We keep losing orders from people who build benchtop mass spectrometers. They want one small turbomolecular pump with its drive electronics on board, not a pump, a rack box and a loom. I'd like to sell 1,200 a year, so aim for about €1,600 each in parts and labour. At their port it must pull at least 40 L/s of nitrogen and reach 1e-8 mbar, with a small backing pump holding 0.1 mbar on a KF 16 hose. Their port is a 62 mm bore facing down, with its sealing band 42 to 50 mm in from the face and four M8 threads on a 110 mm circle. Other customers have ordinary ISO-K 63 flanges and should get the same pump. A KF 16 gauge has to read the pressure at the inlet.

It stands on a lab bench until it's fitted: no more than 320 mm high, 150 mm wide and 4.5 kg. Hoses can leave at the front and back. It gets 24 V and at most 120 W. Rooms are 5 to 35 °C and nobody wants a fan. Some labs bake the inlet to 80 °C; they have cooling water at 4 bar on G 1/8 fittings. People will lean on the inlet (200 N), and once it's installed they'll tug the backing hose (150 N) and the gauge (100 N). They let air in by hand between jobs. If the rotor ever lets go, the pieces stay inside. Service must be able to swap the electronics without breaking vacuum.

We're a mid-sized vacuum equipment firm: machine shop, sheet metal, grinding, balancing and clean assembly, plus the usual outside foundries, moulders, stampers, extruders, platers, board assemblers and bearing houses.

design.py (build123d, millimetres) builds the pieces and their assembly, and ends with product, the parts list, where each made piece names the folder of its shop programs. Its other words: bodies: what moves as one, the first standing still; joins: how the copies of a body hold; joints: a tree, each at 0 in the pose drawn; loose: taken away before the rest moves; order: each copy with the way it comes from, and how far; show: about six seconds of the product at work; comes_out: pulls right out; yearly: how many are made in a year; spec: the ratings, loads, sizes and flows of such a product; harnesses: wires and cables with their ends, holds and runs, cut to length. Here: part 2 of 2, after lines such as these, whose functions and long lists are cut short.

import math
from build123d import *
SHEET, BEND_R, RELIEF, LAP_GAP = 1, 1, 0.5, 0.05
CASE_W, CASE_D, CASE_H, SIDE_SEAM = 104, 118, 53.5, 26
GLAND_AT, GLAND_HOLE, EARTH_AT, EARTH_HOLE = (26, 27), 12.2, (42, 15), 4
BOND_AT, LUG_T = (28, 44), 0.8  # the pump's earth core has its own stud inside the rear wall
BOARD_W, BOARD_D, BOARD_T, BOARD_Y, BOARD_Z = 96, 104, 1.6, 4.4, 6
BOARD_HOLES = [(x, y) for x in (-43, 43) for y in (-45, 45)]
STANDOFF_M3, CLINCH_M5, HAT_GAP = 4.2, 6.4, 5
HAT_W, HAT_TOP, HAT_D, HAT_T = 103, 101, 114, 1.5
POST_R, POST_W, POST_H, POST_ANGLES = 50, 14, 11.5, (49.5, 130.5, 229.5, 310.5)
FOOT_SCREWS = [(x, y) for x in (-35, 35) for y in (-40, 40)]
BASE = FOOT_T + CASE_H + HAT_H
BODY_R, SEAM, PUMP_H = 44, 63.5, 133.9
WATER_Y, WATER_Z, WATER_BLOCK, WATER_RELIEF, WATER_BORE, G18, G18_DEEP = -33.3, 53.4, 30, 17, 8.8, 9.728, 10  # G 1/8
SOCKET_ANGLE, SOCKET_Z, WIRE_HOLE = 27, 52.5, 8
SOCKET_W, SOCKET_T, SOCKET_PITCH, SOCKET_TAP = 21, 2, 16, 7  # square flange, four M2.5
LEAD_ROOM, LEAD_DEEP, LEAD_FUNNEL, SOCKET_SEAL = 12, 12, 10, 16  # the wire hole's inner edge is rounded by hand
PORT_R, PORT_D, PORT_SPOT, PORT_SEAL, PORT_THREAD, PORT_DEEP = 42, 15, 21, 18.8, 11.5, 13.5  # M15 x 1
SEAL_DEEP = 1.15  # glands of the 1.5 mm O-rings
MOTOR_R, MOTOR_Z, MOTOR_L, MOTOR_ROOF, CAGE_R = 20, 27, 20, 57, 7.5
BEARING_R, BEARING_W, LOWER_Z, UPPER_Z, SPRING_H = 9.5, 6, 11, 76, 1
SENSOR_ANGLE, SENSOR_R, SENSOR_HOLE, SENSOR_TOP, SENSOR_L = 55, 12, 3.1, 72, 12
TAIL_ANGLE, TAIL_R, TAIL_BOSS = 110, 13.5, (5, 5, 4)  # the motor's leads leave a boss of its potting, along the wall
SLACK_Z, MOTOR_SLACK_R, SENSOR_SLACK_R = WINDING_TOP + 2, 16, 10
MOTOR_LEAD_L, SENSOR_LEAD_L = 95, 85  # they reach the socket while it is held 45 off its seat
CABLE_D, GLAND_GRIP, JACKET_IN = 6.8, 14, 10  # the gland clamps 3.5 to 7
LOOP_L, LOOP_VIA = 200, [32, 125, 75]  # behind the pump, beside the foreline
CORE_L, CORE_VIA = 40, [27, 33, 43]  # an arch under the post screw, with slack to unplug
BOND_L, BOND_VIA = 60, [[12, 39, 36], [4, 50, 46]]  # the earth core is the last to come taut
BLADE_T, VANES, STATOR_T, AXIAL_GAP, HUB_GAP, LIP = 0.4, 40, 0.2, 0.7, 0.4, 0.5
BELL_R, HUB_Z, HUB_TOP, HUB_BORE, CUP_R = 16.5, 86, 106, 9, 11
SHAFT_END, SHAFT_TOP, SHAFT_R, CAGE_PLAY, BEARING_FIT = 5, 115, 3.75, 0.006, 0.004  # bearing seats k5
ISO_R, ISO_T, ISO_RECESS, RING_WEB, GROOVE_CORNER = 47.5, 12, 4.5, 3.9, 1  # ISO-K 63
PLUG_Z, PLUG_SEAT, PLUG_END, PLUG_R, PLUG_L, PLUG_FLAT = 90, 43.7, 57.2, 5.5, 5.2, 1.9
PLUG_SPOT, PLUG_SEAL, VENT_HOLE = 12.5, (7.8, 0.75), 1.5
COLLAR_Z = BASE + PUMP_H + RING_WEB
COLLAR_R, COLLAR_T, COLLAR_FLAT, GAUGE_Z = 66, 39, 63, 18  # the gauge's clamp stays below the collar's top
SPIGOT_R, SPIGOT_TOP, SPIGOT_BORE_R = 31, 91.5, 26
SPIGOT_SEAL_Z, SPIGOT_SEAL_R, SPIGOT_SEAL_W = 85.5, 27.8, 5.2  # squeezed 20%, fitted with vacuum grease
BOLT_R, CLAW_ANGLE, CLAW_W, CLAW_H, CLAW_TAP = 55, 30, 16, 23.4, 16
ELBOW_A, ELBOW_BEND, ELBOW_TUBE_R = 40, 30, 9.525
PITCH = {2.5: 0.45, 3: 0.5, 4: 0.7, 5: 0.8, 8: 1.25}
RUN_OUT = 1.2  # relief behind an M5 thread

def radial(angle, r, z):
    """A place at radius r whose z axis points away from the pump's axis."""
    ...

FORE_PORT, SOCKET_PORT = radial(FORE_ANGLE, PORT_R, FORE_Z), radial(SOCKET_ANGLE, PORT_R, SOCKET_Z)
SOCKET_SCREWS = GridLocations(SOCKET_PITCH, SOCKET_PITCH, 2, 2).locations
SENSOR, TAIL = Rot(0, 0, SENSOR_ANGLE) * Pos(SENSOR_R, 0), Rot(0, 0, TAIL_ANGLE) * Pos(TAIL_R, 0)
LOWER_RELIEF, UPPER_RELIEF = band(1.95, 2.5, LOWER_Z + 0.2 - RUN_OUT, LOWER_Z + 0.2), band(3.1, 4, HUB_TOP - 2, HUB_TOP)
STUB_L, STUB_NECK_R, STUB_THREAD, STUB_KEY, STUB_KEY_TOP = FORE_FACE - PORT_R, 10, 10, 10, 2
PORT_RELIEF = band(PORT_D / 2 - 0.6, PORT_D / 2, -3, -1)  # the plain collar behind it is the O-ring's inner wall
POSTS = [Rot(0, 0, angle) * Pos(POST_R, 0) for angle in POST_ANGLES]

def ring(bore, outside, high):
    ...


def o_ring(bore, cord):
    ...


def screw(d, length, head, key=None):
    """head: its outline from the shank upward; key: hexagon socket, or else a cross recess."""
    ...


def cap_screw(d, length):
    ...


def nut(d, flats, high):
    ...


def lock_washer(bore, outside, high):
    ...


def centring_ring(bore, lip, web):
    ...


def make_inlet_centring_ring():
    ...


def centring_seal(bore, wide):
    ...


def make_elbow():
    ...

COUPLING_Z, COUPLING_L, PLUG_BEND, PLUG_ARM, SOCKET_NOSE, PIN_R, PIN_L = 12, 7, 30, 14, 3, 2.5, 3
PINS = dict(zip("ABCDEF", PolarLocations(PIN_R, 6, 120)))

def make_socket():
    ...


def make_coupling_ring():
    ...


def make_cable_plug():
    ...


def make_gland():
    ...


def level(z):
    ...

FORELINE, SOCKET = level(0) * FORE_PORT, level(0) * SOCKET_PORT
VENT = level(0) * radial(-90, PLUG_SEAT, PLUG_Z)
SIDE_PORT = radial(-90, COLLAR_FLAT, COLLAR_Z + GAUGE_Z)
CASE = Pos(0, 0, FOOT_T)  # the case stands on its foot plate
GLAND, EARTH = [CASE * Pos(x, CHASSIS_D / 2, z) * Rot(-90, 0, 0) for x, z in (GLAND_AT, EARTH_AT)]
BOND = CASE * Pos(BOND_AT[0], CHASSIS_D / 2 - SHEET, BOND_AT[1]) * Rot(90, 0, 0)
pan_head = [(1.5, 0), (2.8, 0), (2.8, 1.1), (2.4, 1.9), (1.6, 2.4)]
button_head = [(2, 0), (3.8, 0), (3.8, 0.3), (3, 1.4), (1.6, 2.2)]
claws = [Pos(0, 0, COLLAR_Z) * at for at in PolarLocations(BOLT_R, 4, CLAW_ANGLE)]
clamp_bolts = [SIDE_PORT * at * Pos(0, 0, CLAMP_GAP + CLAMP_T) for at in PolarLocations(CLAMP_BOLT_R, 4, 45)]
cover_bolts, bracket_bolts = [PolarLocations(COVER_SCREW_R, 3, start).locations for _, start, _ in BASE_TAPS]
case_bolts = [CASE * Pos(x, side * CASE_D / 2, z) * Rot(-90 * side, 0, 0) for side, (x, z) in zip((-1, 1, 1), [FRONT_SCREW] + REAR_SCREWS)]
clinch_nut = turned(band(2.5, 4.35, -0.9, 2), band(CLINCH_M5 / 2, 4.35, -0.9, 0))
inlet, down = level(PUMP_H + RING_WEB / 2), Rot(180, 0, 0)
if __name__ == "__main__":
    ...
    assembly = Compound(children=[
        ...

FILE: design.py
        SOCKET * Pos(0, 0, -SEAL_DEEP / 2) * o_ring(LEAD_ROOM, 1.5),  # Socket O-ring-1
        VENT * Pos(0, 0, -PLUG_SEAL[1] / 2) * o_ring(5.5, 1),  # Vent O-ring-1
        Pos(0, 0, COLLAR_Z + SPIGOT_SEAL_Z) * o_ring(2 * SPIGOT_SEAL_R, 4),  # Spigot O-ring-1
        SOCKET * make_socket(),  # Socket-1
        *[SOCKET * at * Pos(0, 0, SOCKET_T) * cap_screw(2.5, 8) for at in SOCKET_SCREWS],  # Socket screw
        SOCKET * Pos(0, 0, COUPLING_Z) * make_coupling_ring(),  # Coupling ring-1
        SOCKET * make_cable_plug(),  # Cable plug-1
        GLAND * make_gland(),  # Cable gland-1
        GLAND * Pos(0, 0, -SHEET) * down * nut(12, 15, 2.8),  # Gland nut-1
        EARTH * Pos(0, 0, -SHEET) * ring(0, EARTH_HOLE, 10),  # Earth stud-1
        EARTH * ring(4.3, 9, 0.8),  # Earth washer-1
        EARTH * Pos(0, 0, 0.8) * lock_washer(4.1, 7.6, 0.9),  # Earth lock washer-1
        EARTH * Pos(0, 0, 1.7) * nut(4, 7, 3.2),  # Earth nut-1
        BOND * Pos(0, 0, -SHEET) * ring(0, EARTH_HOLE, 8),  # Bond stud-1
        BOND * ring(4.3, 9, 0.8),  # Earth washer-2
        BOND * Pos(0, 0, 0.8 + LUG_T) * lock_washer(4.1, 7.6, 0.9),  # Earth lock washer-2
        BOND * Pos(0, 0, 1.7 + LUG_T) * nut(4, 7, 3.2),  # Earth nut-2
        inlet * make_inlet_centring_ring(),  # Inlet centring ring-1
        inlet * centring_seal(75.6, 6.3),  # Inlet seal-1
        inlet * Pos(0, 0, -1.9) * ring(88.2, 94, 3.8),  # Inlet outer ring-1
        SIDE_PORT * Pos(0, 0, RING_WEB / 2) * centring_ring(16, 17, 18),  # Elbow centring ring-1
        SIDE_PORT * Pos(0, 0, RING_WEB / 2) * centring_seal(18, 5.6),  # Elbow seal-1
        SIDE_PORT * Pos(0, 0, RING_WEB) * make_elbow(),  # Elbow-1
        *[at * Pos(0, 0, -CLAW_H) * down * ring(8.4, 15, 1.6) for at in claws],  # Claw washer
        *[at * Pos(0, 0, -CLAW_H - 1.6) * down * lock_washer(8.1, 14.8, 2) for at in claws],  # Claw lock washer
        *[at * Pos(0, 0, -CLAW_H - 3.6) * down * cap_screw(8, 40) for at in claws],  # Claw screw
        *[at * ring(4.3, 9, 0.8) for at in clamp_bolts],  # Clamp washer
        *[at * Pos(0, 0, 0.8) * cap_screw(4, 20) for at in clamp_bolts],  # Clamp screw
        *[level(0.09) * at * down * screw(3, 10, [(1.5, -1.86), (3.36, 0)], 2) for at in cover_bolts],  # Cover screw
        *[level(-HAT_T) * at * down * lock_washer(4.1, 7.6, 0.9) for at in bracket_bolts],  # Bracket lock washer
        *[level(-HAT_T - 0.9) * at * down * screw(4, 12, button_head, 2.5) for at in bracket_bolts],  # Bracket screw
        *[CASE * Pos(0, 0, CASE_H - SHEET) * at * down * clinch_nut for at in POSTS],  # Hood nut
        *[CASE * Pos(0, 0, CASE_H) * at * ring(5.3, 10, HAT_GAP) for at in POSTS],  # Hood standoff
        *[level(POST_H) * at * lock_washer(5.1, 9.2, 1.2) for at in POSTS],  # Post lock washer
        *[level(POST_H + 1.2) * at * cap_screw(5, 25) for at in POSTS],  # Post screw
        *[CASE * Pos(x, BOARD_Y + y) * ring(3, STANDOFF_M3, BOARD_Z) for x, y in BOARD_HOLES],  # Board standoff
        *[CASE * Pos(x, BOARD_Y + y, BOARD_Z + BOARD_T) * screw(3, 6, pan_head) for x, y in BOARD_HOLES],  # Board screw
        *[at * screw(3, 6, pan_head) for at in case_bolts],  # Case screw
        *[Pos(x, y, 0.09) * down * screw(3, 8, [(1.5, -1.86), (3.36, 0)], 2) for x, y in FOOT_SCREWS],  # Foot screw
    ])


def copies(name, count):
    return [f"{name}-{i + 1}" for i in range(count)]


def spot(place, x=0, y=0, z=0):
    return list((place * Pos(x, y, z)).position)


def heading(angle, length=1):
    return [length * math.cos(math.radians(angle)), length * math.sin(math.radians(angle)), 0]


def put(way, travel, *names):
    return {"put": list(names), "from": way, "travel": travel}


def made(material, finish, *names):
    return {name: {"folder": name.lower().replace(" ", "_"), "material": material, "finish": finish} for name in names}


def bought(name, material, finish, grams, *threads):
    return {"bought": name, "material": material, "finish": finish, "grams": grams, "threads": list(threads)}


def thread(male, d, pitch, place, start, end):
    return {"male": male, "d": d, "pitch": pitch, "from": spot(place, z=start), "to": spot(place, z=end)}


def fkm(size):
    return {"bought": "ORING " + size, "material": "rubber FKM", "finish": "black rubber"}


ABOVE, BELOW, FRONT, BACK = [0, 0, 1], [0, 0, -1], [0, -1, 0], [0, 1, 0]
STATORS = copies("Lower stator", 6) + copies("Middle stator", 6) + copies("Upper stator", 8)
SPACERS = copies("Short spacer", 3) + ["Vent spacer-1", "Short spacer-4", "Short spacer-5"] + copies("Tall spacer", 4)
STACKING = [step for i in range(10) for step in (
    *[{"put": [STATORS[2 * i + k]], "path": [[0, 0, LIP + 0.02], heading(90 * (i % 2) + 180 * k, 50)]} for k in (0, 1)],
    put(ABOVE, 70, SPACERS[i]))]
MOTOR = "frameless induction motor 40 x 20, three-phase 54 V 1250 Hz 80 W, vacuum-potted, PTFE leads"
ISO_RING = "centering ring ISO63, stainless with splinter screen, FKM O-ring and outer ring"
KF_RING = "centering ring KF16, stainless with FKM O-ring"
HYBRID = "hybrid ball bearing {} x 19 x 6, P4, silicon nitride balls, vacuum lubricant, 90000 rpm"
ELBOW_PLUG = "angled cable plug, 6 pins, 125 V 3 A, M14 coupling, keyed, solder cups, cable clamp"
OUTWARD, INWARD = heading(SOCKET_ANGLE), heading(SOCKET_ANGLE + 180)


def slack(start, r, aside):
    """Round the lead guard at radius r, and into one side of the wire hole."""
    return [spot(level(SLACK_Z) * Rot(0, 0, angle), r) for angle in range(start + 45, 345, 30)] + [spot(SOCKET, 0, aside, MOTOR_R - PORT_R)]


def cups(wires):
    """Each lead is soldered into its pin's cup, washed and covered with PVDF shrink tube."""
    pins = {pin: spot(SOCKET * PINS[pin], z=-SOCKET_NOSE - PIN_L) for _, pin, *_ in wires}
    return {"on": "Socket-1", "by": "solder", "at": [sum(axis) / len(pins) for axis in zip(*pins.values())], "out": INWARD, "pins": pins}


def leads(unit, size, wires):
    return [[net, f"{unit}.{i + 1}", "socket." + pin, f"{size} PTFE {colour}", amps] for i, (net, pin, _, colour, amps) in enumerate(wires)]


# Net, pin of the pump's socket, end in the controller, colour, amps; the motor's earth lead comes from its core, which is shrunk into the body
MOTOR_WIRES = [("U", "B", "J2.1", "brown", 1.5), ("V", "C", "J2.2", "black", 1.5), ("W", "D", "J2.3", "grey", 1.5),
               ("PE", "E", "lug.1", "green-yellow", 0)]
SENSOR_WIRES = [("TEMP", "A", "J2.4", "white", 0.001), ("GND", "F", "J2.5", "blue", 0.001)]
CORES = MOTOR_WIRES + SENSOR_WIRES
DRAIN = ("GND", "screen", "J2.6", "clear", 0)  # the sleeved drain wire of both screens; they are cut back in the plug
# The 24 V supply (J1) and the remote lead (J3) are the user's and plug in through the rear wall; J4 serves the bench test only
harnesses = [
    {"name": "Thermistor leads", "after": "Thermistor-1",
     "ends": {"ntc": {"on": "Thermistor-1", "by": "lead", "at": spot(level(SENSOR_TOP - SENSOR_L) * SENSOR), "out": BELOW,
                      "row": heading(SENSOR_ANGLE), "pitch": 0.9},
              "socket": cups(SENSOR_WIRES)},
     "runs": [{"via": ["ntc", SENSOR_LEAD_L, *slack(SENSOR_ANGLE, SENSOR_SLACK_R, 2), "socket"], "cover": "twisted"}],
     "wires": leads("ntc", "AWG26", SENSOR_WIRES)},
    {"name": "Motor leads", "after": "Motor stator-1",  # their sleeve is PTFE, open at both ends
     "ends": {"motor": {"on": "Motor stator-1", "by": "lead", "at": spot(level(SLACK_Z) * TAIL), "out": heading(TAIL_ANGLE + 90),
                        "row": heading(TAIL_ANGLE), "pitch": 1.15},
              "socket": cups(MOTOR_WIRES)},
     "runs": [{"via": ["motor", MOTOR_LEAD_L, *slack(TAIL_ANGLE, MOTOR_SLACK_R, -1), "socket"], "cover": "white sleeve"}],
     "wires": leads("motor", "AWG22", MOTOR_WIRES)},
    {"name": "Pump cable", "after": "Earth washer-2",
     "ends": {"plug": {"on": "Socket-1", "drawn": "Cable plug-1", "by": "M12 6", "amps": 3, "at": spot(SOCKET, 0, PLUG_ARM, PLUG_BEND),
                       "out": heading(SOCKET_ANGLE + 90), "after": "Cable plug-1"},
              "jacket": {"by": "strip", "at": spot(GLAND, z=-JACKET_IN), "along": FRONT},
              "lug": {"on": "Bond stud-1", "by": "ring M4", "at": spot(BOND, z=0.8), "out": [-1, 0, 0], "row": FRONT, "fitted_in_place": True},
              "J2": {"board": "Board-1", "ref": "J2", "fitted_in_place": True, "after": "Earth nut-2"}},
     "holds": {"gland": {"by": "Cable gland-1", "at": spot(GLAND, z=GLAND_GRIP), "along": FRONT}},
     "runs": [["plug", LOOP_L, LOOP_VIA, "gland", GLAND_GRIP + JACKET_IN, "jacket"],
              ["jacket", CORE_L, CORE_VIA, "J2"], ["jacket", BOND_L, *BOND_VIA, "lug"]],
     "cables": [{"kind": "6x0.34 grey screened cable, sensor pair twisted in its own foil", "d": CABLE_D, "from": "plug", "to": "jacket",
                 "cores": [[net, pin, pin, colour, amps] for net, pin, _, colour, amps in CORES]}],
     "wires": [[net, "jacket." + pin, end, "0.34 mm2 " + colour, amps] for net, pin, end, colour, amps in CORES + [DRAIN]]}]

pieces = {
    **made("aluminium A356", "nickel", "Body"),
    **made("aluminium 6061-T6", "aluminium", "Envelope", "Short spacer", "Vent spacer", "Tall spacer", "Bearing housing",
           "Bottom cover", "Adapter", "Claw", "Foot plate"),
    **made("aluminium 7075-T6", "aluminium", "Rotor"),
    **made("stainless steel 420", "stainless", "Shaft", "Long sleeve", "Short sleeve", "Bearing liner"),
    **made("stainless steel 304", "stainless", "Lower stator", "Middle stator", "Upper stator", "Foreline stub", "Vent plug"),
    **made("brass C360", "brass", "Clamp half"),
    **made("aluminium 3003-H14", "aluminium", "Dust cap"),
    **made("steel DC01", "nickel", "Chassis", "Hood", "Bracket"),
    **made("aluminium 6063-T6", "black anodised", "Post"),
    **made("FR4", "green", "Board"),
    **made("PTFE", "white plastic", "Lead guard"),
    **made("PA6", "black plastic", "Vent knob"),
    "Motor stator": bought(MOTOR, "electrical steel", "steel", 190),
    "Motor cage": bought(MOTOR, "electrical steel", "steel", 20),
    "Upper bearing inner ring": bought(HYBRID.format(8), "stainless steel 440C", "steel", 2.5),
    "Upper bearing outer ring": bought(HYBRID.format(8), "stainless steel 440C", "steel", 4.5),
    "Lower bearing inner ring": bought(HYBRID.format(6), "stainless steel 440C", "steel", 2.5),
    "Lower bearing outer ring": bought(HYBRID.format(6), "stainless steel 440C", "steel", 5.5),
    "Wave spring": {**bought("wave spring washer 18.6 x 15.3 x 0.25, 1.9 free, 25 N", "stainless spring steel 301", "stainless", 0.2), "flexible": True},
    "Stack spring": {**bought("wave spring washer 73.8 x 70.4 x 0.5, 2.8 free, 80 N", "stainless spring steel 301", "stainless", 1.5), "flexible": True},
    "Thermistor": bought("NTC thermistor probe 30 kohm, 3 x 12, twisted PTFE leads", "stainless steel 304", "stainless", 0.5),
    "Damping ring": fkm("19x1"), "Liner damping ring": fkm("21x1"), "Envelope O-ring": fkm("73x1.5"), "Cover O-ring": fkm("44x1.5"),
    "Port O-ring": fkm("15x1.5"), "Socket O-ring": fkm("12x1.5"), "Vent O-ring": fkm("5.5x1"), "Spigot O-ring": fkm("55x4"),
    "Socket": bought("hermetic feedthrough socket, 6 pins, 125 V 3 A, square flange, solder cups", "stainless steel 304", "stainless", 25,
                     thread(True, 14, 1, Pos(), COUPLING_Z, COUPLING_Z + 5)),
    "Coupling ring": bought(ELBOW_PLUG, "PA6", "black plastic", 2, thread(False, 14, 1, Pos(), 0, 5)),
    "Cable plug": bought(ELBOW_PLUG, "PA6", "light grey plastic", 8),
    "Cable gland": {"bought": "GLAND M12"},
    "Gland nut": bought("hex lock nut M12x1.5, 15 across flats, 2.8 high", "brass", "nickel", 2, thread(False, 12, 1.5, Pos(), 0, 2.8)),
    "Inlet centring ring": bought(ISO_RING, "stainless steel 304", "stainless", 41),
    "Inlet seal": bought(ISO_RING, "rubber FKM", "black rubber", 10.4),
    "Inlet outer ring": bought(ISO_RING, "aluminium", "aluminium", 8.5),
    "Elbow centring ring": bought(KF_RING, "stainless steel 304", "stainless", 2.5),
    "Elbow seal": bought(KF_RING, "rubber FKM", "black rubber", 2.6),
    "Elbow": bought("vacuum elbow KF16, swept, 40 to each face", "stainless steel 304", "stainless", 70),
    "Claw washer": bought("washer ISO 7092 M8, 8.4 x 15 x 1.6", "stainless steel 304", "stainless", 1.5),
    "Claw lock washer": bought("spring lock washer M8, DIN 127 B, 8.1 x 14.8 x 2", "stainless steel 304", "stainless", 1.6),
    "Post lock washer": bought("spring lock washer M5, DIN 127 B, 5.1 x 9.2 x 1.2", "zinc steel", "zinc steel", 0.4),
    "Bracket lock washer": bought("spring lock washer M4, DIN 127 B, 4.1 x 7.6 x 0.9", "stainless steel 304", "stainless", 0.2),
    "Earth lock washer": bought("spring lock washer M4, DIN 127 B, 4.1 x 7.6 x 0.9", "stainless steel 304", "stainless", 0.2),
    "Earth stud": {"bought": "STUD M4x10"}, "Earth washer": {"bought": "ISO7089 M4"}, "Earth nut": {"bought": "ISO4032 M4"},
    "Bond stud": {"bought": "STUD M4x8"},
    "Envelope screw": {"bought": "ISO4762 M3x25", "finish": "stainless"},
    "Socket screw": {"bought": "ISO4762 M2.5x8", "finish": "stainless"},
    "Claw screw": {"bought": "ISO4762 M8x40", "finish": "stainless"},
    "Clamp screw": {"bought": "ISO4762 M4x20", "finish": "stainless"},
    "Clamp washer": {"bought": "ISO7089 M4", "finish": "stainless"},
    "Shaft nut": bought("all-metal locking nut ISO 7042 M5", "stainless steel 304", "stainless", 1.4, thread(False, 5, PITCH[5], Pos(), 0, 5.1)),
    "Rotor nut": bought("all-metal locking nut ISO 7042 M8", "stainless steel 304", "stainless", 6, thread(False, 8, PITCH[8], Pos(), 0, 8)),
    "Cover screw": {"bought": "ISO10642 M3x10", "finish": "stainless"},
    "Bracket screw": {"bought": "ISO7380 M4x12", "finish": "stainless"},
    "Post screw": {"bought": "ISO4762 M5x25", "finish": "blackened steel"},
    "Hood nut": {"bought": "CLINCH M5"},
    "Hood standoff": bought("aluminium round spacer M5 x 5, plain, outside 10", "aluminium", "aluminium", 0.8),
    "Board standoff": {"bought": "STANDOFF M3x6"},
    "Board screw": {"bought": "ISO7045 M3x6"},
    "Case screw": {"bought": "ISO7045 M3x6", "finish": "zinc steel"},
    "Foot screw": {"bought": "ISO10642 M3x8", "finish": "stainless"},
}
pieces["Body"]["threads"] = [thread(False, PORT_D, 1, FORE_PORT, -SEAL_DEEP, -PORT_THREAD)]
pieces["Envelope"]["threads"] = [thread(False, 5, PITCH[5], radial(-90, PLUG_SEAT, PLUG_Z), -PLUG_SEAL[1], -PLUG_L)]
pieces["Shaft"]["threads"] = [thread(True, 5, PITCH[5], Pos(), SHAFT_END, LOWER_RELIEF[0][1]), thread(True, 8, PITCH[8], Pos(), HUB_TOP, SHAFT_TOP)]
pieces["Foreline stub"]["threads"] = [thread(True, PORT_D, 1, Pos(), PORT_RELIEF[0][1], -STUB_THREAD)]
pieces["Vent plug"]["threads"] = [thread(True, 5, PITCH[5], Pos(), -RUN_OUT, -PLUG_L)]

product = {
    "name": "Turbomolecular pump with onboard controller",
    "yearly": 1200,
    "pieces": pieces,
    "bodies": {"frame": ["Body-1"], "cap": ["Dust cap-1"], "plug": ["Vent plug-1", "Vent knob-1"],
               "rotor": ["Rotor-1", "Shaft-1", "Motor cage-1", "Long sleeve-1", "Short sleeve-1", "Shaft nut-1", "Rotor nut-1",
                         "Upper bearing inner ring-1", "Lower bearing inner ring-1"]},
    # Rotor and motor stator are shrunk, not pressed; standoffs, hood nuts and studs are clinched
    "joins": [*[[name, "Shaft-1", "press"] for name in ("Rotor-1", "Upper bearing inner ring-1", "Lower bearing inner ring-1")],
              ["Motor stator-1", "Body-1", "press"], ["Thermistor-1", "Body-1", "glue"], ["Vent knob-1", "Vent plug-1", "glue"], ["Hood-1", "Chassis-1", "snap"],
              *[[name, "Hood-1", "press"] for name in copies("Hood nut", 4)],
              *[[name, "Chassis-1", "press"] for name in copies("Board standoff", 4) + ["Earth stud-1", "Bond stud-1"]]],
    "joints": [{"name": "spin", "type": "hinge", "on": "frame", "moves": "rotor", "at": [0, 0, BASE + UPPER_Z], "axis": ABOVE},
               {"name": "uncap", "type": "slide", "on": "frame", "moves": "cap", "at": [0, 0, COLLAR_Z + SPIGOT_TOP], "axis": ABOVE,
                "range": [0, 60], "loose": True},
               {"name": "vent", "type": "screw", "on": "frame", "moves": "plug", "at": spot(VENT), "axis": FRONT, "pitch": PITCH[5],
                "range": [0, 2520], "comes_out": True}],
    "harnesses": harnesses,
    # The leads are threaded out through the wire hole ahead of the stator; the lead guard goes in once their slack lies round the wall.
    # Threaded pieces are screwed home and O-rings are stretched into their grooves. The spindle is first clamped up outside the body,
    # balanced in the rotor's two planes and match-marked; the running pump is trimmed through its inlet
    "order": [
        {"group": "spindle", "steps": [
            {"put": ["Shaft-1"]}, put(ABOVE, 50, "Rotor-1"), put(ABOVE, 30, "Rotor nut-1"),
            put(BELOW, 85, "Upper bearing inner ring-1", "Upper bearing outer ring-1")]},
        {"group": "housing", "steps": [{"put": ["Bearing housing-1"]}, put(BELOW, 20, "Damping ring-2"), put(BELOW, 20, "Damping ring-1")]},
        {"group": "hood", "steps": [{"put": ["Hood-1"]}, put(BELOW, 60, *copies("Hood nut", 4))]},
        {"group": "controller", "steps": [
            {"put": ["Chassis-1"]}, put(BELOW, 10, *copies("Board standoff", 4)), put(FRONT, 15, "Earth stud-1"), put(BACK, 15, "Bond stud-1"),
            *[put(BACK, 15, name) for name in ("Earth washer-1", "Earth lock washer-1", "Earth nut-1")],
            {"put": ["Board-1"], "path": [[0, -7.5, 0], [0, 0, 60]]}, put(ABOVE, 60, *copies("Board screw", 4)),
            put(BACK, 15, "Cable gland-1"), {"put": ["Gland nut-1"], "path": [[0, -12, 0], [0, 0, 40]]},
            *[put(FRONT, 10, name) for name in ("Earth washer-2", "Earth lock washer-2", "Earth nut-2")],
            put(ABOVE, 60, "@hood"), put(FRONT, 10, "Case screw-1"), put(BACK, 10, "Case screw-2", "Case screw-3"),
            put(BELOW, 10, "Foot plate-1"), put(BELOW, 20, *copies("Foot screw", 4))]},
        {"put": ["Body-1"]}, put(BELOW, 80, "Thermistor-1"), put(BELOW, 60, "Motor stator-1"),
        put(OUTWARD, 20, "Socket O-ring-1"), put(OUTWARD, 15, "Socket-1"), put(OUTWARD, 25, *copies("Socket screw", 4)), put(ABOVE, 40, "Lead guard-1"),
        *[put(ABOVE, 15, name) for name in copies("Liner damping ring", 2) + ["Bearing liner-1", "Wave spring-1"]], put(ABOVE, 90, "@spindle"),
        *[put(BELOW, 80, name) for name in ("Long sleeve-1", "Motor cage-1", "Short sleeve-1")], put(BELOW, 25, "@housing"),
        put(BELOW, 25, "Lower bearing inner ring-1", "Lower bearing outer ring-1"), put(BELOW, 20, "Shaft nut-1"),
        put(BELOW, 15, "Cover O-ring-1"), put(BELOW, 20, "Bottom cover-1"), put(BELOW, 15, *copies("Cover screw", 3)),
        put(ABOVE, 75, "Envelope O-ring-1"), *STACKING, put(ABOVE, 10, "Stack spring-1"),
        put(ABOVE, 75, "Envelope-1"), put(BELOW, 75, *copies("Envelope screw", 6)),
        put(BACK, 15, "Port O-ring-1"), put(BACK, 15, "Foreline stub-1"), put(FRONT, 10, "Vent O-ring-1"), put(FRONT, 15, "Vent plug-1"),
        put(FRONT, 20, "Vent knob-1"),
        put(BELOW, 10, "Bracket-1"), put(BELOW, 10, *copies("Bracket lock washer", 3)),
        put(BELOW, 20, *copies("Bracket screw", 3)), put(BELOW, 20, "@controller"),
        put([1, 0, 0], 30, "Hood standoff-1", "Hood standoff-4"), put([-1, 0, 0], 30, "Hood standoff-2", "Hood standoff-3"),
        *[put(heading(angle), 30, name) for angle, name in zip(POST_ANGLES, copies("Post", 4))],
        *[put(ABOVE, 25, name) for name in copies("Post lock washer", 4) + copies("Post screw", 4)],
        put(ABOVE, 10, "Inlet centring ring-1", "Inlet seal-1", "Inlet outer ring-1"), put(ABOVE, 10, "Adapter-1"),
        *[{"put": [name], "path": [[0, 0, -3], heading(CLAW_ANGLE + 90 * i, 30)]} for i, name in enumerate(copies("Claw", 4))],
        *[put(BELOW, 41, name) for name in copies("Claw washer", 4) + copies("Claw lock washer", 4) + copies("Claw screw", 4)],
        put(FRONT, 10, "Elbow centring ring-1", "Elbow seal-1"), put(FRONT, 10, "Elbow-1"),
        put(ABOVE, 25, "Clamp half-1"), put(BELOW, 20, "Clamp half-2"),
        *[put(FRONT, 21, name) for name in copies("Clamp washer", 4) + copies("Clamp screw", 4)],
        put(OUTWARD, 20, "Coupling ring-1", "Cable plug-1"), put(ABOVE, 15, "Spigot O-ring-1"), put(ABOVE, 10, "Dust cap-1")],
    "show": [{"move": {"uncap": 60}, "seconds": 1}, {"move": {"spin": 1440}, "seconds": 4, "steady": True}, {"move": {"vent": 1080}, "seconds": 1}],
    "spec": {
        "mates": [["Envelope-1", "ISO-K63 flange", [0, 0, BASE + PUMP_H], ABOVE],
                  ["Foreline stub-1", "KF16 flange", spot(FORELINE, z=STUB_L), BACK],
                  ["Elbow-1", "KF16 flange", spot(SIDE_PORT, ELBOW_A, 0, RING_WEB + ELBOW_A), BELOW],
                  ["Adapter-1", "spigot 62 with radial O-ring", [0, 0, COLLAR_Z + COLLAR_T], ABOVE],
                  *[["Body-1", "G1/8", [side * WATER_BLOCK / 2, WATER_Y, BASE + WATER_Z], [side, 0, 0]] for side in (-1, 1)]],
        # The atmosphere, a hand on the spigot and, once it is bolted to its instrument, a pull on the backing hose and on the gauge
        "loads": [{"in": "Envelope-1", "bar": 1}, {"on": "Adapter-1", "newtons": 200, "way": BELOW},  # the bar acts from outside
                  {"on": "Foreline stub-1", "newtons": 150, "way": BELOW, "at": spot(FORELINE, z=STUB_L)},
                  {"on": "Elbow-1", "newtons": 100, "way": BELOW, "at": spot(SIDE_PORT, ELBOW_A, 0, RING_WEB + ELBOW_A)}],
        "vacuum": ["Body-1", "Envelope-1", "Adapter-1", "Bottom cover-1", "Foreline stub-1", "Elbow-1"],
        "mbar": 1e-8, "bake_c": 80, "range_c": [5, 35], "rpm": 75000, "volts": 24, "watts": 90, "grams": 3930,
        "flows": [{"of": "vacuum", "in": [0, 0, COLLAR_Z + SPIGOT_TOP - 8], "out": spot(FORELINE, z=STUB_L - 3), "open": {"uncap": 60}},
                  {"of": "water", "bar": 4, "in": [1 - WATER_BLOCK / 2, WATER_Y, BASE + WATER_Z],
                   "out": [WATER_BLOCK / 2 - 1, WATER_Y, BASE + WATER_Z], "bore": 8}]},
}
